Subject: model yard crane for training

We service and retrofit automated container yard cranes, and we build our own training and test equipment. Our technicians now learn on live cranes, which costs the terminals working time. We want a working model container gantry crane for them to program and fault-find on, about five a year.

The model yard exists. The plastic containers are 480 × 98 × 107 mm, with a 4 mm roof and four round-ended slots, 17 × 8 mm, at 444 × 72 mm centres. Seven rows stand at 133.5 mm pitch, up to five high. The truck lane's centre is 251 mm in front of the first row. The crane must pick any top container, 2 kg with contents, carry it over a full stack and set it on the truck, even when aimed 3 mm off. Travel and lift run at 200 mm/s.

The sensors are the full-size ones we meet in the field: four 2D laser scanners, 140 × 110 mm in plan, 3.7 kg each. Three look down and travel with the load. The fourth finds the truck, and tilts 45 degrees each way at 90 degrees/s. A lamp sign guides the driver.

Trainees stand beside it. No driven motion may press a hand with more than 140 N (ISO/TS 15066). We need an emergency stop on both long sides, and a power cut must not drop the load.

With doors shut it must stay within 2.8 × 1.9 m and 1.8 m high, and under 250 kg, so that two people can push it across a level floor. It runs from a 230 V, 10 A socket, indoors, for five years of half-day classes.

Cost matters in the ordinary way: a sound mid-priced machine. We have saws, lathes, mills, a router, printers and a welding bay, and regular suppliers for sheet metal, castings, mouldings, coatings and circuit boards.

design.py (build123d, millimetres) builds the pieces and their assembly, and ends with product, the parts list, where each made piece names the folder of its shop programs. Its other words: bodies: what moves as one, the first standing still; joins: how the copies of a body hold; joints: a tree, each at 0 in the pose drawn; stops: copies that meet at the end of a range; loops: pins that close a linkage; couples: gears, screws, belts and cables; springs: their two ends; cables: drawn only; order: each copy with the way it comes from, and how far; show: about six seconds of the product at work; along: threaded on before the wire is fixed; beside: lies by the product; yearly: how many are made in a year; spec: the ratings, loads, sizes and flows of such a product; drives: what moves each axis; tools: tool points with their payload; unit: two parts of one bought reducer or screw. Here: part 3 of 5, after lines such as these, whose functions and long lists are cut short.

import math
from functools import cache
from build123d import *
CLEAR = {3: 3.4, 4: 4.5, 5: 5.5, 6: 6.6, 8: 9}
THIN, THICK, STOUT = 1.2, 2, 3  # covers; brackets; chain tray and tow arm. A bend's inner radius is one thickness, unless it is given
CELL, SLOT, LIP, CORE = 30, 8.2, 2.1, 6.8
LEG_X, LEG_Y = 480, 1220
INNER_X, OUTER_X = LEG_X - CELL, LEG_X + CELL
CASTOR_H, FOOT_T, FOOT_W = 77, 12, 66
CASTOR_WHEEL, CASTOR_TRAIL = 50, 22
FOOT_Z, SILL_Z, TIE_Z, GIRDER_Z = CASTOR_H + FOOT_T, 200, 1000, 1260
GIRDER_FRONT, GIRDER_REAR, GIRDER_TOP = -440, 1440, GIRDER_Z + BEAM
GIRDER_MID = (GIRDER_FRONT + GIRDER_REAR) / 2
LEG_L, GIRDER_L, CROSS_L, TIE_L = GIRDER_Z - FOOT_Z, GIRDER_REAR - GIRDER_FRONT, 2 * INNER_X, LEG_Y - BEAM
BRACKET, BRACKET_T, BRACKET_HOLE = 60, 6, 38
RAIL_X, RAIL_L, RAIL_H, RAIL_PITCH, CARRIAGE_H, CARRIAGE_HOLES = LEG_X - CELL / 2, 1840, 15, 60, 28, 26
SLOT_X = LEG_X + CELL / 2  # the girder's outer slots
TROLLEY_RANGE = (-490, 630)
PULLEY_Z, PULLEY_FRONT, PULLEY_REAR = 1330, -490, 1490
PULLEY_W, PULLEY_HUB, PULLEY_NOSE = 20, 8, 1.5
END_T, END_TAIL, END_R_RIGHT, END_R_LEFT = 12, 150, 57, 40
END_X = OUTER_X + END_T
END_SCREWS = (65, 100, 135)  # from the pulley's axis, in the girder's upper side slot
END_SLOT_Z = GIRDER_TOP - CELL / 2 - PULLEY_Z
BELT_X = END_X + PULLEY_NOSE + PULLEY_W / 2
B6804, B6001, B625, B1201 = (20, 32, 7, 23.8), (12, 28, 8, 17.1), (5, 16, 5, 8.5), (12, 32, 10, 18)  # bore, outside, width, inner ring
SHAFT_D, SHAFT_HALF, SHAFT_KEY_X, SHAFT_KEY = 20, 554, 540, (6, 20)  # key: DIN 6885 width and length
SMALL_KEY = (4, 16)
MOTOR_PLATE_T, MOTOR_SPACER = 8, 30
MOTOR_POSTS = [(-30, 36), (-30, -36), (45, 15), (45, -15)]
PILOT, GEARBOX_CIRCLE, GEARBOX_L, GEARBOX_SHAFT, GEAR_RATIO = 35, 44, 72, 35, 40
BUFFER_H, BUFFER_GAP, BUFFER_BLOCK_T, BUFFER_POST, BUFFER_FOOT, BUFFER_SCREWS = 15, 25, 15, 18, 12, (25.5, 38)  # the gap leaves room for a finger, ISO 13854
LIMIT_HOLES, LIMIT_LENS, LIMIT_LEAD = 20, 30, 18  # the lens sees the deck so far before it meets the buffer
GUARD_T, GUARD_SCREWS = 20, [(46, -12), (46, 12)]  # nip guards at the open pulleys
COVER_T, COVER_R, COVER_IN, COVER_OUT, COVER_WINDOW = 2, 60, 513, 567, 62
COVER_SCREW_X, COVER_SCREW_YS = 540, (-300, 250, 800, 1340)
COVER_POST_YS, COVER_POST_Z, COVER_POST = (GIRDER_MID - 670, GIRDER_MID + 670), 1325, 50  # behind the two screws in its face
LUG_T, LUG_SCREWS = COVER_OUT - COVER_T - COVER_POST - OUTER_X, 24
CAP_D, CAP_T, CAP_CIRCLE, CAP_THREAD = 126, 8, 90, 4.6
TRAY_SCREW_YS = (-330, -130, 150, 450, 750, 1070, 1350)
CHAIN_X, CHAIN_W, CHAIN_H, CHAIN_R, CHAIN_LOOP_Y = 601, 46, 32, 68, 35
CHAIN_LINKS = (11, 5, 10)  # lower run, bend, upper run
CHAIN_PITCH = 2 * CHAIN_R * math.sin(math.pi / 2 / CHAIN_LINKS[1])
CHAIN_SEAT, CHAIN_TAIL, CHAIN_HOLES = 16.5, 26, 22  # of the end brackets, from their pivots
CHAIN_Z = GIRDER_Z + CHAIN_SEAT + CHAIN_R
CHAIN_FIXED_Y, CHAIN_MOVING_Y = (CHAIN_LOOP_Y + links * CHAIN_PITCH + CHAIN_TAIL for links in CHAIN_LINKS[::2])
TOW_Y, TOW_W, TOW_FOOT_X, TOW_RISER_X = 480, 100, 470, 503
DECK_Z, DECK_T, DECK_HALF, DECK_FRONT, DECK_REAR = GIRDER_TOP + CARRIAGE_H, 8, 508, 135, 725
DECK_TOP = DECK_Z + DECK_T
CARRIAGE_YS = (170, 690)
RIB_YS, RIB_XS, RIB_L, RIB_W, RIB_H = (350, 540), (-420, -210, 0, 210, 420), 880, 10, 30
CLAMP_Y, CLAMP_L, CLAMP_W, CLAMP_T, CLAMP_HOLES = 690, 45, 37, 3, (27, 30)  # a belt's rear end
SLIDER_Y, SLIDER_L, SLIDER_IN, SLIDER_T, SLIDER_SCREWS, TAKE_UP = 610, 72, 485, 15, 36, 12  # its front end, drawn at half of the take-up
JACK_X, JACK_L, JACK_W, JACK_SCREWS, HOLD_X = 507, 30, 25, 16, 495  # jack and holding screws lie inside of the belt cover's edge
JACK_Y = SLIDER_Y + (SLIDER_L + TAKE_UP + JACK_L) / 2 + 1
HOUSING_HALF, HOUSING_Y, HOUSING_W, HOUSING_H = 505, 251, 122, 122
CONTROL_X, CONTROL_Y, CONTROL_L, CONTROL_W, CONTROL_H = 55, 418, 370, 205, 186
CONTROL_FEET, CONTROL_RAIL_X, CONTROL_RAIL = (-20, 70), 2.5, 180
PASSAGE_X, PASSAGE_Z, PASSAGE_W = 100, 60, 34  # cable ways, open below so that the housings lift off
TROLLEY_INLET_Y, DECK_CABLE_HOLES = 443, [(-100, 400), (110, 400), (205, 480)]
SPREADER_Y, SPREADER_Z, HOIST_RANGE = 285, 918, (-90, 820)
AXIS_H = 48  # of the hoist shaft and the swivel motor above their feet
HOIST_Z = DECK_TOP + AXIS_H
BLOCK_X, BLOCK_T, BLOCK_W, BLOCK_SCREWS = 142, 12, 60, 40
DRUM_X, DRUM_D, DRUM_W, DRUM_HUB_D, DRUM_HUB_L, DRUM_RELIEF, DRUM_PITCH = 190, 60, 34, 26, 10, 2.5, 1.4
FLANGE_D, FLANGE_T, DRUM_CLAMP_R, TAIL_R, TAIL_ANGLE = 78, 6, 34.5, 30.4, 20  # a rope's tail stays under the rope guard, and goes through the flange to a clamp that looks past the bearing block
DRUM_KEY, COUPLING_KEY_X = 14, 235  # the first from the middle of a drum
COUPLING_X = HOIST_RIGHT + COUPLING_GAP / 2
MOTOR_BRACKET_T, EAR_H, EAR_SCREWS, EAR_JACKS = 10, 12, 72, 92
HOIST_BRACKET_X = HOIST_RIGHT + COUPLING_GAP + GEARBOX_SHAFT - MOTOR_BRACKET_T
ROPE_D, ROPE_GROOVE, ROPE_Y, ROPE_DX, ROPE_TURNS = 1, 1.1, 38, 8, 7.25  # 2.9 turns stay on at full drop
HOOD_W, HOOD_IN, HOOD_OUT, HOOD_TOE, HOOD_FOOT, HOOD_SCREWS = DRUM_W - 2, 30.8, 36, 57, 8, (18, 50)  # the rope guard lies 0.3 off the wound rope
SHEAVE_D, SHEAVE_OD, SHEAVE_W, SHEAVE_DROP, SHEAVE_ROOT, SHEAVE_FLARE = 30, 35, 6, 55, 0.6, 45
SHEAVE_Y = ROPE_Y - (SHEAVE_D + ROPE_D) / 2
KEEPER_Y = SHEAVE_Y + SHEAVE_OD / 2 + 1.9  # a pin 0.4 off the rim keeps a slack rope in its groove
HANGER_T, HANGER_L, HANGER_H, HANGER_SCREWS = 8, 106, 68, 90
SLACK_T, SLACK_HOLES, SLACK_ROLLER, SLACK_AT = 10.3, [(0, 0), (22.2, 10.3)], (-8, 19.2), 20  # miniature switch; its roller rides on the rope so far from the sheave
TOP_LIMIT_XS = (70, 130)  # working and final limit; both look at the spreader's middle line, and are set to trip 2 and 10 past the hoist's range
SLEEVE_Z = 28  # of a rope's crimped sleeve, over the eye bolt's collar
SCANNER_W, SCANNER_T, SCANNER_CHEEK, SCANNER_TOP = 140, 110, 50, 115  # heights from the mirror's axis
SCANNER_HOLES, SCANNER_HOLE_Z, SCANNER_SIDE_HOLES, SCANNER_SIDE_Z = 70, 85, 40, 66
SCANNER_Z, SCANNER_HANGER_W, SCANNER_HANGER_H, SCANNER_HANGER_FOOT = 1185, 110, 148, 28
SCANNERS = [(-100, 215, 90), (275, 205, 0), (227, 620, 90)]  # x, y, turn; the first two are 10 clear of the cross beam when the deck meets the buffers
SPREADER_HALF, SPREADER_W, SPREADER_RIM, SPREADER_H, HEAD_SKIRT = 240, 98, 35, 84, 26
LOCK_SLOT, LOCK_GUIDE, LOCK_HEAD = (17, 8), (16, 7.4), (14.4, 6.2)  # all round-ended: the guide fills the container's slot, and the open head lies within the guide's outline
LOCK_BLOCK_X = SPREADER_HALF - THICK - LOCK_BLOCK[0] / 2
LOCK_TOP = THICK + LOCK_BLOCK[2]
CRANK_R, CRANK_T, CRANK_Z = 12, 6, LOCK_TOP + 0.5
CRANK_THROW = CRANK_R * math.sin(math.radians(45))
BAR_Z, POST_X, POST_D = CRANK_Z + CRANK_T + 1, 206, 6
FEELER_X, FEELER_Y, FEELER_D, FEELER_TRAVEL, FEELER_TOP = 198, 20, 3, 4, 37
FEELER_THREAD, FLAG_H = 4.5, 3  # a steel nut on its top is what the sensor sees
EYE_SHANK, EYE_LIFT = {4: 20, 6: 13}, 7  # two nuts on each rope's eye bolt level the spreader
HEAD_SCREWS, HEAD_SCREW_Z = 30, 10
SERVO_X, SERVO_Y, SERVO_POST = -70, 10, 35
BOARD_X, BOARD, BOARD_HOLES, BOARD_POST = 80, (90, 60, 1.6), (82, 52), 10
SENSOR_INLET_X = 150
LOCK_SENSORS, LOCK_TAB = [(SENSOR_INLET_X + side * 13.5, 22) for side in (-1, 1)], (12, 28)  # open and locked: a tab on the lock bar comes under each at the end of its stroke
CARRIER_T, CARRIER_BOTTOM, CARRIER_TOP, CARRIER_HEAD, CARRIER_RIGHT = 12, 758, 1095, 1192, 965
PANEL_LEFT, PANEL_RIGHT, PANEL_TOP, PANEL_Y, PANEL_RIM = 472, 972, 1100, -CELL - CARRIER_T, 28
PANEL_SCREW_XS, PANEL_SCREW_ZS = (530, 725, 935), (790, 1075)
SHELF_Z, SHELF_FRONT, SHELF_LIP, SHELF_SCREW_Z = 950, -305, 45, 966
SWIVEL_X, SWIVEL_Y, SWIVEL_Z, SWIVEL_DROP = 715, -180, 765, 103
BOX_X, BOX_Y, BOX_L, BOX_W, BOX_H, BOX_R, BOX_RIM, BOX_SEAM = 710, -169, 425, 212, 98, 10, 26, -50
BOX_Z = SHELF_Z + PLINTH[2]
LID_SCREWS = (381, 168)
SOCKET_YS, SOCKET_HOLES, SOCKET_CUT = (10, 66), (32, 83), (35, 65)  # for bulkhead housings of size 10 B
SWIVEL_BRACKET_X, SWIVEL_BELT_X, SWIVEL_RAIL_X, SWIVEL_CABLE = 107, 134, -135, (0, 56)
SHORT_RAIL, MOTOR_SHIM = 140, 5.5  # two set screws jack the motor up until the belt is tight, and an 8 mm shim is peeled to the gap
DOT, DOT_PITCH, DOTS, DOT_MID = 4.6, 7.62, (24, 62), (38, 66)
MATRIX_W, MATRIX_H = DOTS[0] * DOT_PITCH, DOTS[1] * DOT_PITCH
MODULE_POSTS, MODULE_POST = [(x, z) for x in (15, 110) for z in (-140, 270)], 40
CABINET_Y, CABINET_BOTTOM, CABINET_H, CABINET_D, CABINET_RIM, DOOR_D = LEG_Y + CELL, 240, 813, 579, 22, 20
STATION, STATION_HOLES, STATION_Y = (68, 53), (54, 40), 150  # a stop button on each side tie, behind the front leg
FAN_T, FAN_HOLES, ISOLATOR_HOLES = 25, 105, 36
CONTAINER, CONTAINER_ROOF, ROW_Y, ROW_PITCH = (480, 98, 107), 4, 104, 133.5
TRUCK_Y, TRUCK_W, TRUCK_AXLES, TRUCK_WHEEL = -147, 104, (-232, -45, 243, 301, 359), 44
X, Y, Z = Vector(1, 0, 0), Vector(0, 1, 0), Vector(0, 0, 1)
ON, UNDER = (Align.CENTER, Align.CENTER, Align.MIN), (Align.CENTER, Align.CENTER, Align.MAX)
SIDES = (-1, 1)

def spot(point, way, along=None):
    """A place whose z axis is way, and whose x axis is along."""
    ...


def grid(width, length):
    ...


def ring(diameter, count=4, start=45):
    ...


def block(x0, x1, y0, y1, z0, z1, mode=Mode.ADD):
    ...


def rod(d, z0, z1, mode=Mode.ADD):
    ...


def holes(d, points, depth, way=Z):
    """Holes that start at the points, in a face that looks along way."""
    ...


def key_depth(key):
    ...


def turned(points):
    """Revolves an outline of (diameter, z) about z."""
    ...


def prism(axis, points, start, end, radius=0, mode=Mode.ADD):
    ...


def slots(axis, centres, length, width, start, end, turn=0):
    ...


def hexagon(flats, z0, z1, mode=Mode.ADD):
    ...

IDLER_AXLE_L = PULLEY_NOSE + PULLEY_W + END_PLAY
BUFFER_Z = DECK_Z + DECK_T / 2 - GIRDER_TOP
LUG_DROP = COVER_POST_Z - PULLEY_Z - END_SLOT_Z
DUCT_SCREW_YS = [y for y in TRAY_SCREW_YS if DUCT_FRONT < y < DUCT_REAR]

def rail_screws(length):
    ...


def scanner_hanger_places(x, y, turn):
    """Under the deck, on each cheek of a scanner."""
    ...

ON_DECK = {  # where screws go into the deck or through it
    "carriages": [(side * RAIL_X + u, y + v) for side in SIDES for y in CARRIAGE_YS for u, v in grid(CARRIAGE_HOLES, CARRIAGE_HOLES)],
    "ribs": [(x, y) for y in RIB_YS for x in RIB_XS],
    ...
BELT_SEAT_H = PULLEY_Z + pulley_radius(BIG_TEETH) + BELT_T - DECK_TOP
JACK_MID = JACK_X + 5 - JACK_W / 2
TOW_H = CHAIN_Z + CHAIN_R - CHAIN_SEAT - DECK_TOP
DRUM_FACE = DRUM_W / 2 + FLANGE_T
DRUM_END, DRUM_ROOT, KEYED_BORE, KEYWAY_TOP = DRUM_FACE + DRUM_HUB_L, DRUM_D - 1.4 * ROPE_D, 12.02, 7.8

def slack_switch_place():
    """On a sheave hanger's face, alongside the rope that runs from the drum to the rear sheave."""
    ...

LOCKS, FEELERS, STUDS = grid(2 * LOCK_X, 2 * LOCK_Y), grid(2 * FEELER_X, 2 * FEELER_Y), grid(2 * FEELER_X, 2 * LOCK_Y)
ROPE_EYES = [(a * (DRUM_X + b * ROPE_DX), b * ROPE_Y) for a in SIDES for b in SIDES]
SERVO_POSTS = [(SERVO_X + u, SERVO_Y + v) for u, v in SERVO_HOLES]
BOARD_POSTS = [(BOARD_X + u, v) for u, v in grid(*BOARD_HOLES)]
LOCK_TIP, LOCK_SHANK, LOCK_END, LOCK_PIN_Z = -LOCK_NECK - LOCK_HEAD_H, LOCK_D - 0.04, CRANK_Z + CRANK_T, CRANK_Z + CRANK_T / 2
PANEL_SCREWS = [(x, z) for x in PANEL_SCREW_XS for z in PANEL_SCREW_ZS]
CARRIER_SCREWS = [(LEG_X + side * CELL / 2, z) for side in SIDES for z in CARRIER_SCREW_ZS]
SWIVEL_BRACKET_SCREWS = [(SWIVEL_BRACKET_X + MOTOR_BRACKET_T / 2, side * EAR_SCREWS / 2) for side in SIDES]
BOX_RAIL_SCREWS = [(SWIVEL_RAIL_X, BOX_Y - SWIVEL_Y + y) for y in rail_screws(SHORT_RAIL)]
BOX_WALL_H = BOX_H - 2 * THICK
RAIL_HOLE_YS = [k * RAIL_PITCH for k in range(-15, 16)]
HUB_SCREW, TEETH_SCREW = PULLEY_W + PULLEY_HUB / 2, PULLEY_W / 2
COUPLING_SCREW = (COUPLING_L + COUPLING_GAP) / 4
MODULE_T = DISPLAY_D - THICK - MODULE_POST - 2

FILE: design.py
def make_led_module():
    with BuildPart() as module:
        Box(MATRIX_W + 4, MATRIX_H + 4, MODULE_T, align=ON)
        with Locations((0, 0, MODULE_T)):
            with GridLocations(DOT_PITCH, 1, DOTS[0] - 1, 1):
                Box(DOT_PITCH - DOT, MATRIX_H, 6, mode=Mode.SUBTRACT)
        holes(4, [(x - DOT_MID[0], z - DOT_MID[1]) for x, z in MODULE_POSTS], 10, -Z)
    return module.part


def make_din_rail(length):
    """Top-hat rail 35 x 7.5, EN 60715, along x."""
    half = [(13.5, 0), (13.5, 6.5), (17.5, 6.5), (17.5, 7.5), (12.5, 7.5), (12.5, 1)]
    with BuildPart() as rail:
        prism("X", half + [(-u, v) for u, v in half[::-1]], -length / 2, length / 2)
        holes(CLEAR[4], [(x, 0) for x in rail_screws(length)], 1, -Z)
    return rail.part


def terminal_count(width):
    return max(2, width // 9 - 1)


def make_din_device(width, height, depth):
    """Clips on a 35 mm top-hat rail that lies on z = 0; its terminals are on the two shoulders."""
    h, shoulder = height / 2, 0.7 * depth
    half = [(17.5, 7.5), (17.5, 6.5), (16.9, 6.5), (17.5, 3), (h, 3), (h, shoulder), (0.6 * h, shoulder), (0.6 * h, depth)]
    with BuildPart() as device:
        prism("X", half + [(-u, v) for u, v in half[::-1]], -width / 2, width / 2)
        with Locations((0, 0, shoulder)):
            with GridLocations(9, 1.6 * h, terminal_count(width), 2):
                Box(5, 5, 6, mode=Mode.SUBTRACT)
    return device.part


def make_stop_button():
    """For a 22 mm panel hole."""
    with BuildPart() as button:
        turned([(0, -14), (22, -14), (22, 0), (30, 0), (30, 10), (20, 10), (20, 18), (40, 18), (40, 27), (30, 32), (0, 33)])
    return button.part


def make_reset_button():
    """For a 22 mm panel hole."""
    with BuildPart() as button:
        turned([(0, -14), (22, -14), (22, 0), (29, 0), (29, 11), (23, 11), (23, 10), (0, 10)])
    return button.part


def make_data_socket():
    """Panel socket M12, D-coded, IEC 61076-2-101."""
    with BuildPart() as socket:
        turned([(0, -10), (16, -10), (16, 0), (15, 0), (15, 14), (11, 14), (11, 6), (0, 6)])
        hexagon(19, 0, 4)
    return socket.part


STATION_SCREWS, STATION_FLOOR, STATION_GLAND = [(side * STATION_HOLES[0] / 2, STATION_HOLES[1] / 2) for side in SIDES], 10, 20


def make_station_box():
    """Its back lies on z = 0, its gland looks along +x."""
    size, depth = STATION
    with BuildPart() as box:
        with BuildSketch():
            RectangleRounded(size, size, 6)
        extrude(amount=depth)
        chamfer(box.edges().group_by(Axis.Z)[-1], 1.5)
        with Locations(spot((size / 2, 0, 14), X)):
            Cylinder(10, STATION_GLAND, align=ON)
        holes(22, [(0, 0, depth)], 15)
        with Locations(*[(u, v, depth) for u, v in grid(*STATION_HOLES)]):
            CounterBoreHole(CLEAR[4] / 2, 4.5, depth - STATION_FLOOR)
    return box.part


SWITCH_DEPTH = 46


def make_contact_block():
    with BuildPart() as contacts:
        block(-15, 15, -19, 19, -THIN - SWITCH_DEPTH, -THIN)
        rod(22, -18, 0, Mode.SUBTRACT)
    return contacts.part


def make_isolator_handle():
    with BuildPart() as handle:
        with BuildSketch():
            RectangleRounded(48, 48, 3)
        extrude(amount=5)
        rod(29, 5, 9)
        block(-4, 4, -17, 17, 9, 25)
        rod(6, -8, 0)
        holes(CLEAR[4], grid(ISOLATOR_HOLES, ISOLATOR_HOLES), 5, -Z)
    return handle.part


def make_isolator_contacts():
    with BuildPart() as contacts:
        block(-22, 22, -22, 22, -THIN - SWITCH_DEPTH, -THIN)
        holes(6.2, [(0, 0, -THIN)], 10)
        holes(4, [(u, v, -THIN) for u, v in grid(ISOLATOR_HOLES, ISOLATOR_HOLES)], 12)
    return contacts.part


def make_mains_plug():
    """GB 1002, three flat pins; it lies on z = 0 and its cord leaves toward -x."""
    with BuildPart() as plug:
        prism("Z", [(-30, -7), (-8, -10), (0, -18), (22, -18), (22, 18), (0, 18), (-8, 10), (-30, 7)], 0, 28, 3)
        for y, z in ((-7, 8), (7, 8), (0, 20)):
            block(22, 40, y - 0.75, y + 0.75, z - 3.2, z + 3.2)
    return plug.part


def make_fan():
    with BuildPart() as fan:
        with BuildSketch():
            RectangleRounded(120, 120, 6)
            Circle(57, mode=Mode.SUBTRACT)
        extrude(amount=FAN_T)
        rod(42, 2, FAN_T)
        block(-58, 58, -3, 3, FAN_T - 3, FAN_T)
        block(-3, 3, -58, 58, FAN_T - 3, FAN_T)
        with Locations((0, 0, 11)):
            with PolarLocations(37, 7):
                Box(36, 22, 1.5, rotation=(35, 0, 0))
        holes(4.3, grid(FAN_HOLES, FAN_HOLES), FAN_T, -Z)
    return fan.part


def make_hinge_half(pin):
    """Lift-off hinge about z; the leaves lie against x = 7, the lower one toward -y."""
    with BuildPart() as half:
        if pin:
            rod(12, -35, 0)
            rod(6, 0, 25)
            block(3, 7, -26, -2, -35, 0)
        else:
            rod(12, 0, 35)
            block(3, 7, 2, 17, 0, 35)
            rod(6.1, 0, 27, Mode.SUBTRACT)
    return half.part


CAM_LOCK_L = DOOR_D + 1 + THIN + 0.1


def make_cam_lock_barrel():
    with BuildPart() as barrel:
        turned([(13.1, 0.1 - CAM_LOCK_L), (19, 0.1 - CAM_LOCK_L), (19, 0), (23, 0), (23, 1.5), (21, 2.5), (13.1, 2.5)])
    return barrel.part


def make_cam_lock_plug():
    """With its key in it."""
    with BuildPart() as plug:
        rod(13, -CAM_LOCK_L, 2.5)
        block(-3.5, 3.5, -3.5, 3.5, -CAM_LOCK_L - 4, -CAM_LOCK_L)
        prism("X", [(-4, 2), (4, 2), (4, 10), (11, 16), (11, 30), (-11, 30), (-11, 16), (-4, 10)], -1.1, 1.1, 1.5)
    return plug.part


def make_cam_lock_cam():
    with BuildPart() as cam:
        prism("Z", [(-8, -8), (35, -8), (35, 8), (-8, 8)], -CAM_LOCK_L - 2, -CAM_LOCK_L, 4)
        block(-3.5, 3.5, -3.5, 3.5, -CAM_LOCK_L - 2, -CAM_LOCK_L, Mode.SUBTRACT)
    return cam.part


@cache
def make_container():
    """Two 20 ft boxes as one 40 ft unit, with slots for the twistlocks in its roof."""
    length, width, height = CONTAINER
    with BuildPart() as box:
        Box(length, width, height, align=ON)
        block(3 - length / 2, length / 2 - 3, 3 - width / 2, width / 2 - 3, 3, height - CONTAINER_ROOF, Mode.SUBTRACT)
        with Locations((-length / 4, 0, height / 2), (length / 4, 0, height / 2)):
            with GridLocations(14, width, 16, 2):
                Box(7, 2.4, height - 12, mode=Mode.SUBTRACT)
        with Locations((0, 0, height / 2)):
            with GridLocations(length, 12, 2, 7):
                Box(2.4, 6, height - 12, mode=Mode.SUBTRACT)
            with GridLocations(1, width, 1, 2):
                Box(2, 2.4, height, mode=Mode.SUBTRACT)
        slots("Z", LOCKS, *LOCK_SLOT, height - CONTAINER_ROOF, height)
    return box.part


def make_truck_chassis():
    """Tractor and skeleton trailer."""
    w, r = TRUCK_W / 2, TRUCK_WHEEL / 2
    with BuildPart() as chassis:
        block(-270, -5, -20, 20, 20, 40)
        block(-165, -85, -w + 3, w - 3, 16, 46)
        block(-75, -15, -w, w, 46, 50)
        block(-70, -20, -20, 20, 40, 56)
        for side in SIDES:
            block(-60, 450, side * 12, side * 21, 42, 55)
            block(70, 205, side * (w - 4), side * w, 22, 28)
        for x in (-55, 75, 140, 200, 446):
            block(x - 4, x + 4, -w, w, 24 if x > 0 else 50, 55)
        for x in TRUCK_AXLES:
            block(x - 5, x + 5, -w + 10, w - 10, r - 4, 44)
            with Locations(*[spot((x, side * (w - 11), r), Y) for side in SIDES]):
                Cylinder(r, 22)
            for side in SIDES:
                holes(24, [(x, side * w, r)], 4, side * Y)
    return chassis.part


def make_truck_cab():
    w = TRUCK_W / 2
    with BuildPart() as cab:
        prism("Y", [(-280, 40), (-258, 40), (-252, 48), (-212, 48), (-206, 40), (-168, 40), (-168, 192), (-215, 188), (-262, 165), (-280, 105)], -w, w, 3)
        chamfer(cab.edges().filter_by(Axis.Y, reverse=True), 1)
        block(-238, -226, -w, w, 39, 45, Mode.SUBTRACT)
        for side in SIDES:
            prism("Y", [(-268, 108), (-222, 112), (-222, 148), (-257, 148)], side * (w - 2), side * w, 4, Mode.SUBTRACT)
            block(-276, -270, side * (w - 3), side * (w + 9), 110, 135)
    return cab.part


def make_truck_tail_plate():
    with BuildPart() as plate:
        block(335, 451, -57, 57, 55, 57)
    return plate.part


# ======== Where each copy goes, on which body, and in which order ========

PLACES, BODY_OF, PIECES, JOINS, ORDER = {}, {}, {}, [], []
open_steps, open_groups, nut_steps = [ORDER], [], []
SCREW_KINDS = {"Cap screw": "ISO4762", "Button screw": "ISO7380", "Countersunk screw": "ISO10642", "Set screw": "ISO4026"}


def copy(piece, place, body="frame"):
    PLACES.setdefault(piece, []).append(place if isinstance(place, Location) else Location(place))
    name = f"{piece}-{len(PLACES[piece])}"
    BODY_OF[name] = body
    return name


def step(names, way, travel, **more):
    open_steps[-1].append({"put": names, "from": Vector(way).normalized(), "travel": travel, **more})
    return names


def put(piece, place, way=Z, travel=60, body="frame"):
    return step([copy(piece, place, body)], way, travel)[0]


def put_all(piece, places, way=Z, travel=60, body="frame"):
    return step([copy(piece, place, body) for place in places], way, travel)


def thread_in(piece, place, body="frame"):
    open_steps[-1].append({"put": [copy(piece, place, body)], "in_place": "threaded"})


def begin(group):
    """What follows is built aside, until finish() brings it in."""
    open_groups.append({"group": group, "steps": []})
    open_steps.append(open_groups[-1]["steps"])


def finish(way, travel, **more):
    open_steps.pop()
    group = open_groups.pop()
    open_steps[-1].append(group)
    step(["@" + group["group"]], way, travel, **more)


def join(how, first, *others):
    JOINS.extend([first, other, how] for other in others)


def screws(kind, d, length, points, way, body="frame", travel=None, shakes=False):
    """Their heads bear at the points, and they come from way. Those that ride along, shake or clamp thin sheet get thread lock."""
    piece = f"{kind} screw M{d}x{length}" + ", thread lock" * (shakes or body != "frame" or kind in ("Button", "Set"))
    PIECES[piece] = {"bought": f"{SCREW_KINDS[kind + ' screw']} M{d}x{length}"}
    return put_all(piece, [spot(p, way) for p in points], way, travel or length + 8, body)


def put_profile(piece, place, rows, length):
    """Opens the group of a profile."""
    begin(f"{piece.lower()} {len(PLACES.get(piece, [])) + 1}")
    put(piece, place)
    nut_steps.append((place, rows, length, step([], place.z_axis.direction, length + 20)))


def slot_screws(kind, d, length, points, way, grip, travel=None):
    """Screws through a piece that is grip thick into a profile's slot; the points lie on the profile's face."""
    for point in map(Vector, points):
        for place, rows, reach, nuts in nut_steps:
            inside = (place.inverse() * Pos(point - LIP * way)).position
            if abs(inside.X) < CELL and abs(inside.Y) < rows * CELL / 2 and 0 < inside.Z < reach:
                nuts.append(copy(f"Hammer nut M{d}", spot(point - LIP * way, way, place.z_axis.direction)))
    return screws(kind, d, length, [Vector(p) + grip * way for p in points], way, travel=travel)


def corner(point, a, b):
    """A bracket between the profile that runs along a and the one that runs along b."""
    put("Corner bracket", spot(point, b, a), a + b, 60)
    for along, way in ((a, b), (b, a)):
        slot_screws("Cap", 6, 12, [Vector(point) + BRACKET_HOLE * along + side * CELL / 2 * a.cross(b) for side in SIDES], way, BRACKET_T, 70)


def put_bearing(size, place, way, inner_body, outer_body, seat):
    rings = [copy(f"Bearing {size} inner ring", place, inner_body), copy(f"Bearing {size} outer ring", place, outer_body)]
    join("press", rings[1], seat)
    return step(rings, way, 30)


def put_gearmotor(axis, face, way, along, body, output_body, plate_t, turn=0):
    """Its pilot goes into a plate, and four screws come through that; turn sets where the motor's socket looks."""
    place = spot(face, way, along)
    step([copy(f"{axis} gearbox", place, body), copy(f"{axis} motor", place * Rot(0, 0, turn), body), copy(f"{axis} rotor", place, f"{axis.lower()} rotor"),
          copy(f"{axis} gearbox shaft", place, output_body)], -way, 60)
    screws("Cap", 4, 16, [(place * Pos(u, v, plate_t)).position for u, v in ring(GEARBOX_CIRCLE)], way, body, shakes=True)


def put_pulley(piece, place, bore, way, body, screw=HUB_SCREW):
    name = put(piece, place, way, 60, body)
    screws("Set", 4, 8, [(place * Pos(0, -bore / 2 - 8, screw)).position], -Z, body, 16 if screw == HUB_SCREW else 32)
    return name


def put_scanner(place, way, body):
    step([copy(f"Scanner {part}", place, body) for part in ("housing", "window", "head")], way, 200)


def put_glands(points, way, wall, body="frame", piece="Cable gland"):
    put_all(piece, [spot(p, way) for p in points], way, 30, body)
    put_all("Gland nut", [spot(Vector(p) - wall * way, -way) for p in points], -way, 14, body)


def put_din_rail(piece, length, place, way, body="frame"):
    rail = put(piece, place, way, 120, body)
    screws("Button", 4, 6, [(place * Pos(x, 0, 1)).position for x in rail_screws(length)], way, body)
    return rail


def put_clinch_nuts(d, sheet, points, way, kind="Clinch nut"):
    join("press", sheet, *put_all(f"{kind} M{d}", [spot(p, way) for p in points], way, 10))


def put_earth_stud(point, way, along, body="frame"):
    """Through a wall from the point; gives the place of its lug, which looks along."""
    put("Earth stud", spot(point, -way), -way, 30, body)
    for piece, height in (("Serrated lock washer", 0), ("Nut M6", 0.7), ("Earth lug", 5.9), ("Nut M6", 6.7)):
        put(piece, spot(point + (THIN + height) * way, way, along), way, 30, body)
    return PLACES["Earth lug"][-1]


def clip_on(rail, place, devices, start, way, body="frame", gap=10):
    for device in devices:
        width = DEVICES[device][0][0]
        join("snap", put(device, place * Pos(start + width / 2, 0), way, 140, body), rail)
        start += width + gap


DEVICES = {  # width, height, depth; what it is; grams
    "Breaker": ((36, 85, 70), "residual-current circuit breaker with overcurrent trip (RCBO) 230 V C10 30 mA, DIN rail", 210),
    "Mains filter": ((50, 90, 60), "mains filter 230 V 10 A, DIN rail", 350),
    "Drive supply": ((86, 125, 128), "power supply 230 V to 48 V 10 A 480 W, DIN rail", 1500),
    "Logic supply": ((63, 125, 113), "power supply 230 V to 24 V 10 A 240 W, DIN rail", 1000),
    "Contactor": ((45, 78, 86), "contactor 4 poles 48 V DC 20 A with mirror contact, coil 24 V, DIN rail", 480),
    "Safety relay": ((45, 100, 115), "two-channel safety relay 24 V with monitored reset, DIN rail", 260),
    "Controller": ((130, 100, 75), "programmable controller 24 V 12 W with Ethernet, DIN rail", 450),
    "Ethernet switch": ((40, 100, 75), "Ethernet switch 5 ports 24 V 3 W, DIN rail", 250),
    "Cabinet switch": ((54, 100, 75), "Ethernet switch 8 ports 24 V 5 W, DIN rail", 330),
    "Servo drive": ((54, 100, 75), "servo drive 48 V 10 A peak with 24 V logic supply, limit inputs and brake output, DIN rail", 350),
    "Brake chopper": ((45, 100, 75), "brake chopper for a 48 V bus, cuts in at 52 V, with resistor 10 ohm 25 W, DIN rail", 280),
    "Brake relay": ((45, 100, 75), "dynamic brake module for a three-phase servo motor, relay 24 V with opening contacts 6 A and three resistors 27 ohm 25 W, DIN rail", 280),
    "Remote module": ((60, 100, 70), "remote input and output module 24 V 2 W, DIN rail", 160),
    "Terminal strip": ((250, 50, 45), "terminal strip 40 ways 24 A, with earth and fuse terminals, DIN rail", 400),
    "Trolley terminal strip": ((54, 50, 45), "terminal strip 10 ways, three levels, 24 V 10 A, DIN rail", 110),
}

# ---- 1. Legs on castors, sills, ties, girders
CASTORS = [(-LEG_X, 0, -90), (LEG_X, 0, -90), (-LEG_X, LEG_Y, 180), (LEG_X, LEG_Y, 180)]  # x, y, swivel
for n, (x, y, turn) in enumerate(CASTORS, 1):
    put_profile("Leg", Location((x, y, FOOT_Z)), 2, LEG_L)
    put("Foot plate", (x, y, CASTOR_H), -Z)
    screws("Countersunk", 8, 30, [(x + u, y + v, CASTOR_H) for u, v in grid(CELL, CELL)], -Z)
    castor = Location((x, y, 0), (0, 0, turn))
    step([copy("Castor plate", castor), copy("Castor housing", castor, f"castor {n}"),
          copy("Castor wheel", castor * spot((CASTOR_TRAIL, 0, CASTOR_WHEEL / 2), Y), f"wheel {n}"),
          copy("Castor pad", castor * Pos(-22, 0), f"castor {n}"), copy("Castor thumb wheel", castor * Pos(-22, 0), f"castor {n}")], -Z, 30)
    finish(Z, 100)

for y, out in ((0, -Y), (LEG_Y, Y)):
    put_profile("Cross beam", spot((-INNER_X, y, SILL_Z), X, Y), 2, CROSS_L)
    finish(out, 100)
    for side in SIDES:
        for up in SIDES:
            corner((side * INNER_X, y, SILL_Z + up * CELL), -side * X, up * Z)
put_profile("Rear tie", spot((-INNER_X, LEG_Y, TIE_Z), X, Y), 3, CROSS_L)
finish(Y, 100)
for side in SIDES:
    put_profile("Side tie", spot((side * LEG_X, CELL, TIE_Z), Y, -X), 3, TIE_L)
    finish(side * X, 100)
    for up in SIDES:
        corner((side * INNER_X, LEG_Y, TIE_Z + up * 1.5 * CELL), -side * X, up * Z)
        corner((side * LEG_X, LEG_Y - CELL, TIE_Z + up * 1.5 * CELL), -Y, up * Z)
    corner((side * LEG_X, CELL, TIE_Z - 1.5 * CELL), Y, -Z)
for side in SIDES:
    put_profile("Girder", spot((side * LEG_X, GIRDER_FRONT, GIRDER_Z + CELL), Y, -X), 2, GIRDER_L)
    finish(Z, 100)
    for y in (0, LEG_Y):
        for way in SIDES:
            corner((side * LEG_X, y + way * CELL, GIRDER_Z), way * Y, -Z)
for y, way in ((GIRDER_FRONT + CELL, 1), (GIRDER_REAR - CELL, -1)):
    put_profile("Cross beam", spot((-INNER_X, y, GIRDER_Z + CELL), X, Y), 2, CROSS_L)
    finish(Z, 100)
    for side in SIDES:
        corner((side * INNER_X, y + way * CELL, GIRDER_Z + CELL), -side * X, way * Y)

# ---- 2. Rails, cross shaft, pulleys and trolley motor
for side in SIDES:
    put("Rail", (side * RAIL_X, GIRDER_MID, GIRDER_TOP))
    slot_screws("Cap", 4, 16, [(side * RAIL_X, GIRDER_MID + y, GIRDER_TOP) for y in RAIL_HOLE_YS[::2]], Z, RAIL_H - 5.3)
    put_all("Carriage", [(side * RAIL_X, y, GIRDER_TOP) for y in CARRIAGE_YS], -Y, 1250, "trolley")


def on_pulley_axis(side, x, y):
    return spot((side * x, y, PULLEY_Z), side * X, side * Y)


for piece, side, y, tail in (("Left bearing plate", -1, PULLEY_FRONT, 1), ("Right bearing plate", 1, PULLEY_FRONT, 1),
                             ("Idler plate", -1, PULLEY_REAR, -1), ("Drive plate", 1, PULLEY_REAR, -1)):
    plate = put(piece, on_pulley_axis(side, OUTER_X, y), side * X)
    slot_screws("Countersunk", 6, 20, [(side * OUTER_X, y + tail * u, PULLEY_Z + END_SLOT_Z) for u in END_SCREWS], side * X, END_T)
    if piece != "Idler plate":
        put_bearing("6804", on_pulley_axis(side, END_X - B6804[2], y), side * X, "cross shaft" if y == PULLEY_FRONT else "drive pulley", "frame", plate)
put("Cross shaft", (0, PULLEY_FRONT, PULLEY_Z), X, 2 * SHAFT_HALF + 20, "cross shaft")
put_all("Key 6x20", [(side * SHAFT_KEY_X, PULLEY_FRONT, PULLEY_Z + SHAFT_D / 2 - key_depth(SHAFT_KEY)) for side in SIDES], Z, 60, "cross shaft")
for side in SIDES:
    put_pulley("Shaft pulley", on_pulley_axis(side, END_X + PULLEY_NOSE, PULLEY_FRONT), SHAFT_D, side * X, "cross shaft")
put("Idler shim", on_pulley_axis(-1, END_X, PULLEY_REAR), -X)
begin("idler")
idler = put("Idler pulley", on_pulley_axis(-1, END_X + PULLEY_NOSE, PULLEY_REAR), body="idler")
put_bearing("6001", on_pulley_axis(-1, END_X + PULLEY_NOSE, PULLEY_REAR), X, "frame", "idler", idler)
put_bearing("6001", on_pulley_axis(-1, END_X + PULLEY_NOSE + PULLEY_W - B6001[2], PULLEY_REAR), -X, "frame", "idler", idler)
put("Idler axle", on_pulley_axis(-1, END_X, PULLEY_REAR), -X)
finish(-X, 60)
screws("Cap", 6, 35, [(-END_X - IDLER_AXLE_L - 3, PULLEY_REAR, PULLEY_Z)], -X, shakes=True)
for y, turn in ((PULLEY_FRONT, 180), (PULLEY_REAR, 0)):
    guard = on_pulley_axis(-1, END_X, y) * Rot(0, 0, turn)
    put("Nip guard", guard, -X, 40)
    screws("Button", 4, 30, [(guard * Pos(u, v, GUARD_T)).position for u, v in GUARD_SCREWS], -X)
TROLLEY_MOTOR = Vector(END_X + MOTOR_SPACER + MOTOR_PLATE_T, PULLEY_REAR, PULLEY_Z)
put_all("Motor spacer", [spot((END_X, PULLEY_REAR - u, PULLEY_Z + v), X) for u, v in MOTOR_POSTS], X)
begin("trolley drive")
put("Motor plate", on_pulley_axis(1, END_X + MOTOR_SPACER, PULLEY_REAR))
put_gearmotor("Trolley", TROLLEY_MOTOR, -X, -Y, "frame", "drive pulley", MOTOR_PLATE_T)
put_pulley("Drive pulley", on_pulley_axis(1, END_X + PULLEY_NOSE, PULLEY_REAR), 12, -X, "drive pulley", TEETH_SCREW)  # its journal runs in the drive plate, which takes the belt's pull
finish(X, 80)
screws("Button", 5, 16, [TROLLEY_MOTOR + Vector(0, -u, v) for u, v in MOTOR_POSTS], X)
BUFFER_YS = (DECK_FRONT + TROLLEY_RANGE[0] - BUFFER_GAP - BUFFER_H, DECK_REAR + TROLLEY_RANGE[1] + BUFFER_GAP + BUFFER_H)
for y, way in zip(BUFFER_YS, (1, -1)):
    for x in (-SLOT_X, SLOT_X):
        put("Buffer block", spot((x, y, GIRDER_TOP), way * X, way * Y))
        slot_screws("Cap", 6, 20, [(x, y - way * u, GIRDER_TOP) for u in BUFFER_SCREWS], Z, BUFFER_FOOT, 60)
        put("Buffer", spot((x, y, GIRDER_TOP + BUFFER_Z), way * Y), way * Y, 30)
    sensor_y = y + way * (BUFFER_H + LIMIT_LEAD + LIMIT_LENS)  # it is set along the slot
    put("Limit sensor", spot((-SLOT_X, sensor_y, GIRDER_TOP), Z, -way * Y))
    slot_screws("Cap", 4, 16, [(-SLOT_X, sensor_y + side * LIMIT_HOLES / 2, GIRDER_TOP) for side in SIDES], Z, 10)

# ---- 3. Trolley with hoist and scanners
T = "trolley"


def deck_screws(kind, d, length, use, above=None, below=None):
    z, way = (DECK_TOP + above, Z) if below is None else (DECK_Z - below, -Z)
    return screws(kind, d, length, [(x, y, z) for x, y in ON_DECK[use]], way, T)


def on_hoist_axis(x, side=1):
    return spot((x, HOUSING_Y, HOIST_Z), side * X, side * Y)


begin("trolley")
put("Deck", (0, 0, DECK_Z), body=T)
put_all("Deck grommet", [(x, y, DECK_TOP) for x, y in DECK_CABLE_HOLES], Z, 20, T)
put_all("Deck rib", [(0, y, DECK_Z - RIB_H / 2) for y in RIB_YS], -Z, body=T)
deck_screws("Cap", 5, 16, "ribs", above=0)
SHEAVES = []
for a in SIDES:
    begin(f"sheaves {a}")
    hanger = put("Sheave hanger", spot((a * DRUM_X - HANGER_T / 2, SPREADER_Y, DECK_Z), X, Y), body=T)
    switch = spot((a * (DRUM_X + (HANGER_T + SLACK_T) / 2), SPREADER_Y, DECK_Z), X, Y) * slack_switch_place()
    step([copy("Slack-rope switch", switch, T), copy("Slack-rope lever", switch, T)], a * X, 20)
    screws("Cap", 3, 16, [(switch * Pos(*p)).position + a * SLACK_T / 2 * X for p in SLACK_HOLES], a * X, T)
    for b in SIDES:
        centre, out = Vector(a * (DRUM_X + b * ROPE_DX), SPREADER_Y + b * SHEAVE_Y, DECK_Z - SHEAVE_DROP), a * b * X
        SHEAVES.append(centre)
        sheave_body = f"sheave {len(SHEAVES)}"
        put("Sheave shim", spot(centre - (ROPE_DX - HANGER_T / 2) * out, out), out, 20, T)
        begin(sheave_body)
        sheave = put("Sheave", spot(centre, out), body=sheave_body)  # its lip lies between bearing and hanger, so it can't come off
        put_bearing("625", spot(centre + SHEAVE_W / 2 * out, -out), out, T, sheave_body, sheave)
        finish(out, 20)
        screws("Cap", 5, 14, [centre + SHEAVE_W / 2 * out], out, T)
        join("press", hanger, put("Keeper pin", spot(Vector(a * DRUM_X, SPREADER_Y + b * KEEPER_Y, centre.Z) - HANGER_T / 2 * out, out), out, 20, T))
    finish(-Z, 60)
deck_screws("Cap", 5, 16, "sheave hangers", above=0)
begin("hoist")
put("Hoist shaft", on_hoist_axis(0), body="drum")
for side in SIDES:
    begin(f"bearing block {side}")
    seat = put("Bearing block", on_hoist_axis(side * (BLOCK_X + BLOCK_T), -side), body=T)
    put_bearing("6001", on_hoist_axis(side * BLOCK_X, side), -side * X, "drum", T, seat)
    finish(side * X, 110)
    put("Key 4x16", (side * DRUM_X + DRUM_KEY, HOUSING_Y, HOIST_Z + 6 - key_depth(SMALL_KEY)), body="drum")
    begin(f"drum {side}")
    put("Drum", on_hoist_axis(side * DRUM_X) * Rot(0, 0, 90), body="drum")  # both hubs look toward the motor: only so do the grooves run as the ropes wind
    for end in SIDES:
        clamp = Vector(side * DRUM_X + end * DRUM_FACE, HOUSING_Y, HOIST_Z + DRUM_CLAMP_R)
        put("Large washer M3", spot(clamp, end * X), end * X, 15, "drum")
        screws("Button", 3, 6, [clamp + 0.8 * end * X], end * X, "drum")
    finish(side * X, 80)
    screws("Set", 4, 8, [(side * DRUM_X + DRUM_END - DRUM_HUB_L / 2, HOUSING_Y, HOIST_Z - 14)], -Z, "drum")
put("Key 4x16", (COUPLING_KEY_X, HOUSING_Y, HOIST_Z + 6 - key_depth(SMALL_KEY)), body="drum")
put("Coupling", on_hoist_axis(COUPLING_X), X, 60, "drum")
HOIST_MOTOR = Vector(HOIST_BRACKET_X + MOTOR_BRACKET_T, HOUSING_Y, HOIST_Z)
begin("hoist drive")
put("Motor bracket", on_hoist_axis(HOIST_BRACKET_X), body=T)
put_gearmotor("Hoist", HOIST_MOTOR, -X, -Y, T, "drum", MOTOR_BRACKET_T, 180)
finish(X, 60)
screws("Set", 4, 8, [(COUPLING_X + side * COUPLING_SCREW, HOUSING_Y, HOIST_Z - 14) for side in SIDES], -Z, "drum")
finish(Z, 100)
deck_screws("Countersunk", 5, 20, "blocks", below=0)
deck_screws("Cap", 5, 20, "motor", above=EAR_H)
put_all("Rope guard", [on_hoist_axis(side * DRUM_X - HOOD_W / 2) for side in SIDES], Z - Y, 80, T)  # it comes off to renew a rope
deck_screws("Cap", 4, 16, "rope guards", above=HOOD_FOOT)
put_all("Scanner hanger", [Pos(0, 0, DECK_Z) * place for s in SCANNERS for place in scanner_hanger_places(*s)], -Z, 160, T)
deck_screws("Button", 5, 10, "scanners", below=THICK)
put_all("Limit sensor", [spot((x, SPREADER_Y - LIMIT_LENS, DECK_Z), -Z, Y) for x in TOP_LIMIT_XS], -Z, body=T)
deck_screws("Cap", 4, 16, "top limits", below=10)
CORD_GLAND = Vector(0, SPREADER_Y, DECK_Z)
put("Thin cable gland", spot(CORD_GLAND, -Z), -Z, 30, T)
for x, y, turn in SCANNERS:
    scanner = Location((x, y, SCANNER_Z), (0, 0, turn))
    put_scanner(scanner, -Z, T)
    for side in SIDES:
        screws("Button", 5, 10, [(scanner * Pos(u * SCANNER_HOLES / 2, side * (SCANNER_T / 2 + THICK), SCANNER_HOLE_Z)).position for u in SIDES], side * Y.rotate(Axis.Z, turn), T)
control_rail = Location((CONTROL_RAIL_X, CONTROL_Y, DECK_TOP))
clip_on(put_din_rail("Trolley DIN rail", CONTROL_RAIL, control_rail, Z, T), control_rail, ["Ethernet switch", "Remote module", "Trolley terminal strip"], -82, Z, T, 5)
put_all("Belt seat", [(side * BELT_X, CLAMP_Y, DECK_TOP) for side in SIDES], body=T)
finish(Z, 300)
deck_screws("Cap", 4, 12, "carriages", above=0)
for side in SIDES:
    thread_in("Trolley belt", spot((side * BELT_X, PULLEY_FRONT, PULLEY_Z), X, Y))
put_all("Belt clamp", [(side * BELT_X, CLAMP_Y, DECK_TOP + BELT_SEAT_H) for side in SIDES], body=T)
deck_screws("Cap", 4, 16, "clamps", above=BELT_SEAT_H + CLAMP_T)
for side in SIDES:  # the jack screw draws a belt to 150 N a strand; then the slider's two screws are tightened
    slider = spot((side * BELT_X, SLIDER_Y, DECK_TOP), Z, side * X)
    put("Belt slider", slider, body=T)
    put("Belt seat", slider, -Z, 20, T)
    screws("Cap", 4, 16, [(slider * Pos(*p)).position for p in grid(*CLAMP_HOLES)], -Z, T)
    put("Jack block", spot((side * JACK_MID, JACK_Y, DECK_TOP + SLIDER_T / 2), Z, side * X), body=T)
    screws("Cap", 5, 50, [(side * JACK_X, JACK_Y + JACK_L / 2, DECK_TOP + SLIDER_T / 2)], Y, T)
put_all("Washer M5", [(x, y, DECK_TOP + SLIDER_T) for x, y in ON_DECK["tensioners"]], Z, 15, T)
deck_screws("Cap", 5, 25, "tensioners", above=SLIDER_T + 1)
PASSAGE = DECK_TOP + PASSAGE_Z
for housing, x, y, use, inlets in (
        ("Hoist housing", 0, HOUSING_Y, "housing", [(PASSAGE_X, HOUSING_Y + HOUSING_W / 2, Y)]),
        ("Control housing", CONTROL_X, CONTROL_Y, "control housing", [(PASSAGE_X, CONTROL_Y - CONTROL_W / 2, -Y), (CONTROL_X + CONTROL_L / 2, TROLLEY_INLET_Y, X)])):
    begin(use)  # TIG welded, then coated
    walls = [put(housing, (x, y, DECK_TOP), body=T), put(f"{housing} back", (x, y, DECK_TOP), Y, body=T)]
    join("weld", *walls)
    for u, v, out in inlets:
        join("clamp", put("Edge strip", spot((u, v, DECK_TOP), out, Z.cross(out)), -Z, 100, T), walls[out == Y])
    finish(Z, 200)
    deck_screws("Cap", 4, 8, use, above=THIN)

# ---- 4. Belt cover, tray and drag chain; for service the cover and the tray come off sideways together, with the chain
for y in COVER_POST_YS:
    put("Cover lug", spot((OUTER_X, y, COVER_POST_Z), X, Y), Z, 100)
    slot_screws("Button", 5, 12, [(OUTER_X, y + side * LUG_SCREWS / 2, COVER_POST_Z - LUG_DROP) for side in SIDES], X, LUG_T)
    put("Cover post", spot((OUTER_X + LUG_T, y, COVER_POST_Z), X), X, 30)
begin("belt cover")
cover = put("Belt cover", (COVER_OUT, PULLEY_FRONT, PULLEY_Z))
for y, way in ((PULLEY_FRONT, -1), (PULLEY_REAR, 1)):  # TIG welded
    join("weld", cover, put("Cover nose", spot((COVER_IN, y, PULLEY_Z), X, -way * Z), way * Y))
put_clinch_nuts(4, cover, [(COVER_SCREW_X, y, PULLEY_Z - COVER_R + COVER_T) for y in COVER_SCREW_YS], Z, "Hardened clinch nut")
put("End cap", spot((COVER_OUT, PULLEY_FRONT, PULLEY_Z), X, Y), X)
screws("Button", 3, 6, [(COVER_OUT - COVER_T, PULLEY_FRONT + u, PULLEY_Z + v) for u, v in ring(CAP_CIRCLE, 3, 180)], -X)
finish(X, 260)
screws("Cap", 5, 10, [(COVER_OUT, y, COVER_POST_Z) for y in COVER_POST_YS], X)
put_all("Cover spacer", [spot((COVER_SCREW_X, y, PULLEY_Z - COVER_R), -Z) for y in COVER_SCREW_YS], -Z, 30)
put("Chain tray", (SLOT_X, 0, GIRDER_Z), X, 160)
put("Cable duct", (SLOT_X, 0, GIRDER_Z - STOUT), -Z)
slot_screws("Button", 5, 10, [(SLOT_X, y, GIRDER_Z) for y in DUCT_SCREW_YS], -Z, STOUT + THIN, 60)
slot_screws("Button", 5, 10, [(SLOT_X, y, GIRDER_Z) for y in TRAY_SCREW_YS if y not in DUCT_SCREW_YS], -Z, STOUT)
screws("Button", 4, 8, [(COVER_SCREW_X, y, GIRDER_Z - STOUT) for y in COVER_SCREW_YS], -Z)
put("Tow arm", (TOW_FOOT_X, TOW_Y, DECK_TOP), body=T)
deck_screws("Button", 5, 10, "tow arm", above=STOUT)


def chain_turns(lying):
    """The angle at each pivot of the drag chain, when so many links lie in the tray."""
    bend = CHAIN_LINKS[1]
    return [180 / bend * (min(1, max(0, k - lying + 0.5)) - min(1, max(0, k - lying + 0.5 - bend))) for k in range(sum(CHAIN_LINKS))]


def chain_pivots(turns):
    pivots, heading = [Vector(CHAIN_X, CHAIN_FIXED_Y - CHAIN_TAIL, CHAIN_Z - CHAIN_R)], -Y
    for turn in turns:
        heading = heading.rotate(Axis.X, -turn)
        pivots.append(pivots[-1] + CHAIN_PITCH * heading)
    return pivots


CHAIN_TURNS = chain_turns(CHAIN_LINKS[0])
CHAIN_PIVOTS = chain_pivots(CHAIN_TURNS)
LINKS = [f"chain link {n}" for n in range(1, len(CHAIN_PIVOTS))]
thread_in("Chain fixed end", spot(CHAIN_PIVOTS[0], X, Y))
for link, a, b in zip(LINKS, CHAIN_PIVOTS, CHAIN_PIVOTS[1:]):
    thread_in("Chain link", spot(a, X, b - a), link)
thread_in("Chain moving end", spot(CHAIN_PIVOTS[-1], X, Y), T)
for y, z, body in ((CHAIN_FIXED_Y, GIRDER_Z, "frame"), (CHAIN_MOVING_Y, DECK_TOP + TOW_H, T)):
    seats = [Vector(CHAIN_X + side * CHAIN_HOLES / 2, y, z) for side in SIDES]
    screws("Button", 4, 12, [p + 4 * Z for p in seats], Z, body)
    put_all("Nut M4", [spot(p - STOUT * Z, -Z) for p in seats], -Z, 15, body)

# ---- 5. Spreader
S = "spreader"


def on_spreader(x, y, z=0):
    return Vector(x, SPREADER_Y + y, SPREADER_Z + z)


def crank_way(y):
    """With the locks open, each crank points toward the middle line and -x."""
    return Vector(-1, -math.copysign(1, y)).normalized()


begin("spreader")
base = put("Spreader base", on_spreader(0, 0), body=S)
join("press", base, *put_all("Stud M3x25", [on_spreader(*p) for p in STUDS], -Z, 30, S))
for n, p in enumerate(FEELERS, 1):
    put("Feeler", on_spreader(*p), body=f"feeler {n}")
put_all("Feeler spring", [on_spreader(*p, THICK + 2) for p in FEELERS], body=S)
for side in SIDES:
    begin(f"lock block {side}")
    put("Lock block", spot(on_spreader(side * LOCK_BLOCK_X, 0, THICK), Z, side * X), body=S)
    for n, (x, y) in enumerate(LOCKS, 1):
        if x * side > 0:
            lock, up = f"twistlock {n}", math.copysign(1, y)
            put("Twistlock", on_spreader(x, y), -Z, 40, lock)
            put("Thrust washer", on_spreader(x, y, LOCK_TOP), Z, 20, S)
            crank = put("Lock crank", spot(on_spreader(x, y, LOCK_PIN_Z - up * CRANK_T / 2), up * Z, crank_way(y)), Z, 20, lock)
            join("press", crank, put("Spring pin 2x10", spot(on_spreader(x, y + up * 5, LOCK_PIN_Z), -up * Y), up * Y, 20, lock),
                 put("Crank pin", on_spreader(x, y, CRANK_Z) + CRANK_R * crank_way(y), Z, 20, lock))
    finish(Z, 70)
put_all("Nut M3", [on_spreader(*p, LOCK_TOP) for p in STUDS], Z, 30, S)
for n, p in enumerate(FEELERS, 1):
    put("Knurled nut M3, thread lock", on_spreader(*p, FEELER_TOP - FLAG_H), Z, 20, f"feeler {n}")
put_all("Guide post", [on_spreader(side * POST_X, 0, LOCK_TOP) for side in SIDES], Z, 30, S)
put("Lock bar", on_spreader(-CRANK_THROW, 0, BAR_Z), Z, 30, "lock bar")
put_all("Large washer M3", [on_spreader(side * POST_X, 0, BAR_Z + THICK + 0.3) for side in SIDES], Z, 30, S)
screws("Cap", 3, 16, [on_spreader(side * POST_X, 0, BAR_Z + THICK + 1.1) for side in SIDES], Z, S)
begin("spreader head")
put("Spreader head", on_spreader(0, 0), body=S)
CEILING = SPREADER_H - THICK
put_all("Nut M4", [on_spreader(*p, SPREADER_H) for p in ROPE_EYES], Z, 30, S)
put_all("Eye bolt M4", [on_spreader(*p, SPREADER_H + EYE_LIFT) for p in ROPE_EYES], Z, 30, S)
put_all("Nut M4", [spot(on_spreader(*p, CEILING), -Z) for p in ROPE_EYES], -Z, 30, S)
put_all("Landing sensor", [on_spreader(*p, FEELER_TOP + FEELER_TRAVEL + 1) for p in FEELERS], Z, 60, S)
put_all("Lock sensor", [on_spreader(*p, BAR_Z + THICK + 1) for p in LOCK_SENSORS], Z, 80, S)
put_all("Thin nut M8x1", [on_spreader(*p, SPREADER_H) for p in FEELERS + LOCK_SENSORS], Z, 30, S)
put_all("Thin nut M8x1", [spot(on_spreader(*p, CEILING), -Z) for p in FEELERS + LOCK_SENSORS], -Z, 60, S)
put_glands([on_spreader(0, 0, SPREADER_H)], Z, THICK, S, "Thin cable gland")
put_all("Spreader grommet", [on_spreader(side * SENSOR_INLET_X, 0, SPREADER_H) for side in SIDES], Z, 20, S)
put_all("Standoff M3x35", [on_spreader(*p, CEILING - SERVO_POST) for p in SERVO_POSTS], -Z, 60, S)
put_all("Standoff M3x10", [on_spreader(*p, CEILING - BOARD_POST) for p in BOARD_POSTS], -Z, 40, S)
screws("Button", 3, 6, [on_spreader(*p, SPREADER_H) for p in SERVO_POSTS + BOARD_POSTS], Z, S)
SERVO = on_spreader(SERVO_X, SERVO_Y, CEILING - SERVO_POST)
step([copy("Lock servo", spot(SERVO, -Z, X), S), copy("Lock servo horn", spot(SERVO, -Z, crank_way(1)), "servo horn")], -Z, 60)
screws("Cap", 3, 8, [on_spreader(*p, CEILING - SERVO_POST - 2.5) for p in SERVO_POSTS], -Z, S)
put("Shank screw M3, thread lock", spot(SERVO - 12.6 * Z + CRANK_R * crank_way(1), -Z), -Z, 20, "servo horn")
put("Spreader board", spot(on_spreader(BOARD_X, 0, CEILING - BOARD_POST), -Z, X), -Z, 40, S)
screws("Button", 3, 6, [on_spreader(*p, CEILING - BOARD_POST - BOARD[2]) for p in BOARD_POSTS], -Z, S)
finish(Z, 100)
for side in SIDES:
    screws("Button", 4, 10, [on_spreader(side * SPREADER_HALF, y * HEAD_SCREWS / 2, HEAD_SCREW_Z) for y in SIDES], side * X, S)
finish(-Y, 400)
put_all("Rope sleeve", [on_spreader(*p, SPREADER_H + EYE_LIFT + SLEEVE_Z) for p in ROPE_EYES], Z, 20, S)

# ---- 6. Swivel head
SHELF, PIVOT = Vector(SWIVEL_X, SWIVEL_Y, SHELF_Z), Vector(SWIVEL_X, SWIVEL_Y, SWIVEL_Z)
BOX_FLOOR = BOX_Z + THICK
put("Shelf carrier", (LEG_X, -CELL, SHELF_Z), -Y)
slot_screws("Countersunk", 6, 20, [(x, -CELL, z) for x, z in CARRIER_SCREWS], -Y, CARRIER_T)
put("Back panel", (SWIVEL_X, PANEL_Y, SHELF_Z), -Y)
screws("Button", 6, 12, [(x, PANEL_Y - THICK, z) for x, z in PANEL_SCREWS], -Y)
put("Shelf", SHELF, -Y)
screws("Button", 6, 16, [(x, PANEL_Y - 2 * THICK, SHELF_SCREW_Z) for x in PANEL_SCREW_XS], -Y)
put("Shelf grommet", SHELF + Vector(SWIVEL_CABLE), Z, 20)
put("Plinth", SHELF)
begin("swivel box")  # TIG welded, ground flush and coated
floor = put("Box floor", (SWIVEL_X, SWIVEL_Y, BOX_Z))
put_clinch_nuts(4, floor, [(SWIVEL_X + x, SWIVEL_Y + y, BOX_Z) for x, y in BOX_RAIL_SCREWS], -Z)
walls = [put("Box back", (BOX_X, BOX_Y, BOX_FLOOR)), put("Box front", (BOX_X, BOX_Y, BOX_FLOOR))]
join("weld", floor, *walls)
join("weld", *walls)
begin("box rim")
rim = put("Box rim", (BOX_X, BOX_Y, BOX_FLOOR + BOX_WALL_H))
put_clinch_nuts(3, rim, [(BOX_X + u, BOX_Y + v, BOX_FLOOR + BOX_WALL_H) for u, v in grid(*LID_SCREWS)], -Z)
finish(Z, 60)
join("weld", rim, *walls)
SOCKETS = [spot((BOX_X + BOX_L / 2, BOX_Y + y, BOX_Z + BOX_H / 2), X, Y) for y in SOCKET_YS]
put_all("Connector socket", SOCKETS, X)
screws("Cap", 4, 10, [(place * Pos(u, v, 4)).position for place in SOCKETS for u, v in grid(*SOCKET_HOLES)], X)
put_all("Nut M4", [spot((place * Pos(u, v, -THICK)).position, -X, Y) for place in SOCKETS for u, v in grid(*SOCKET_HOLES)], -X, 15)
put_glands([Vector(SWIVEL_X, SWIVEL_Y, BOX_FLOOR) + Vector(SWIVEL_CABLE)], Z, THICK)
finish(-Y, 300, path=[[0, 0, 8], [0, -300, 0]])
SWIVEL_MOTOR = Vector(SWIVEL_X + SWIVEL_BRACKET_X, SWIVEL_Y, BOX_FLOOR + MOTOR_SHIM + AXIS_H)
put("Motor shim", spot((SWIVEL_MOTOR.X + MOTOR_BRACKET_T / 2, SWIVEL_Y, BOX_FLOOR), Z, -X), Z, 110)  # its slots look at the belt: it draws out under the gearbox, to be peeled
begin("swivel drive")
put("Motor bracket", spot(SWIVEL_MOTOR, X, Y))
put_gearmotor("Swivel", SWIVEL_MOTOR, X, Y, "frame", "swivel pulley", MOTOR_BRACKET_T, -90)
put_pulley("Swivel pulley", spot((SWIVEL_X + SWIVEL_BELT_X + PULLEY_W / 2, SWIVEL_Y, SWIVEL_MOTOR.Z), -X, -Y), 12, X, "swivel pulley")
finish(Z, 110)
screws("Set", 5, 20, [(SWIVEL_MOTOR.X + MOTOR_BRACKET_T / 2, SWIVEL_Y + side * EAR_JACKS / 2, BOX_FLOOR + 20) for side in SIDES], Z)
screws("Cap", 5, 30, [(SWIVEL_X + x, SWIVEL_Y + y, BOX_FLOOR + MOTOR_SHIM + EAR_H) for x, y in SWIVEL_BRACKET_SCREWS], Z, travel=130, shakes=True)
begin("swivel scanner")
put_scanner(Location(PIVOT - SWIVEL_DROP * Z), Z, "scanner")
put("Scanner cradle", PIVOT, Z, 100, "scanner")
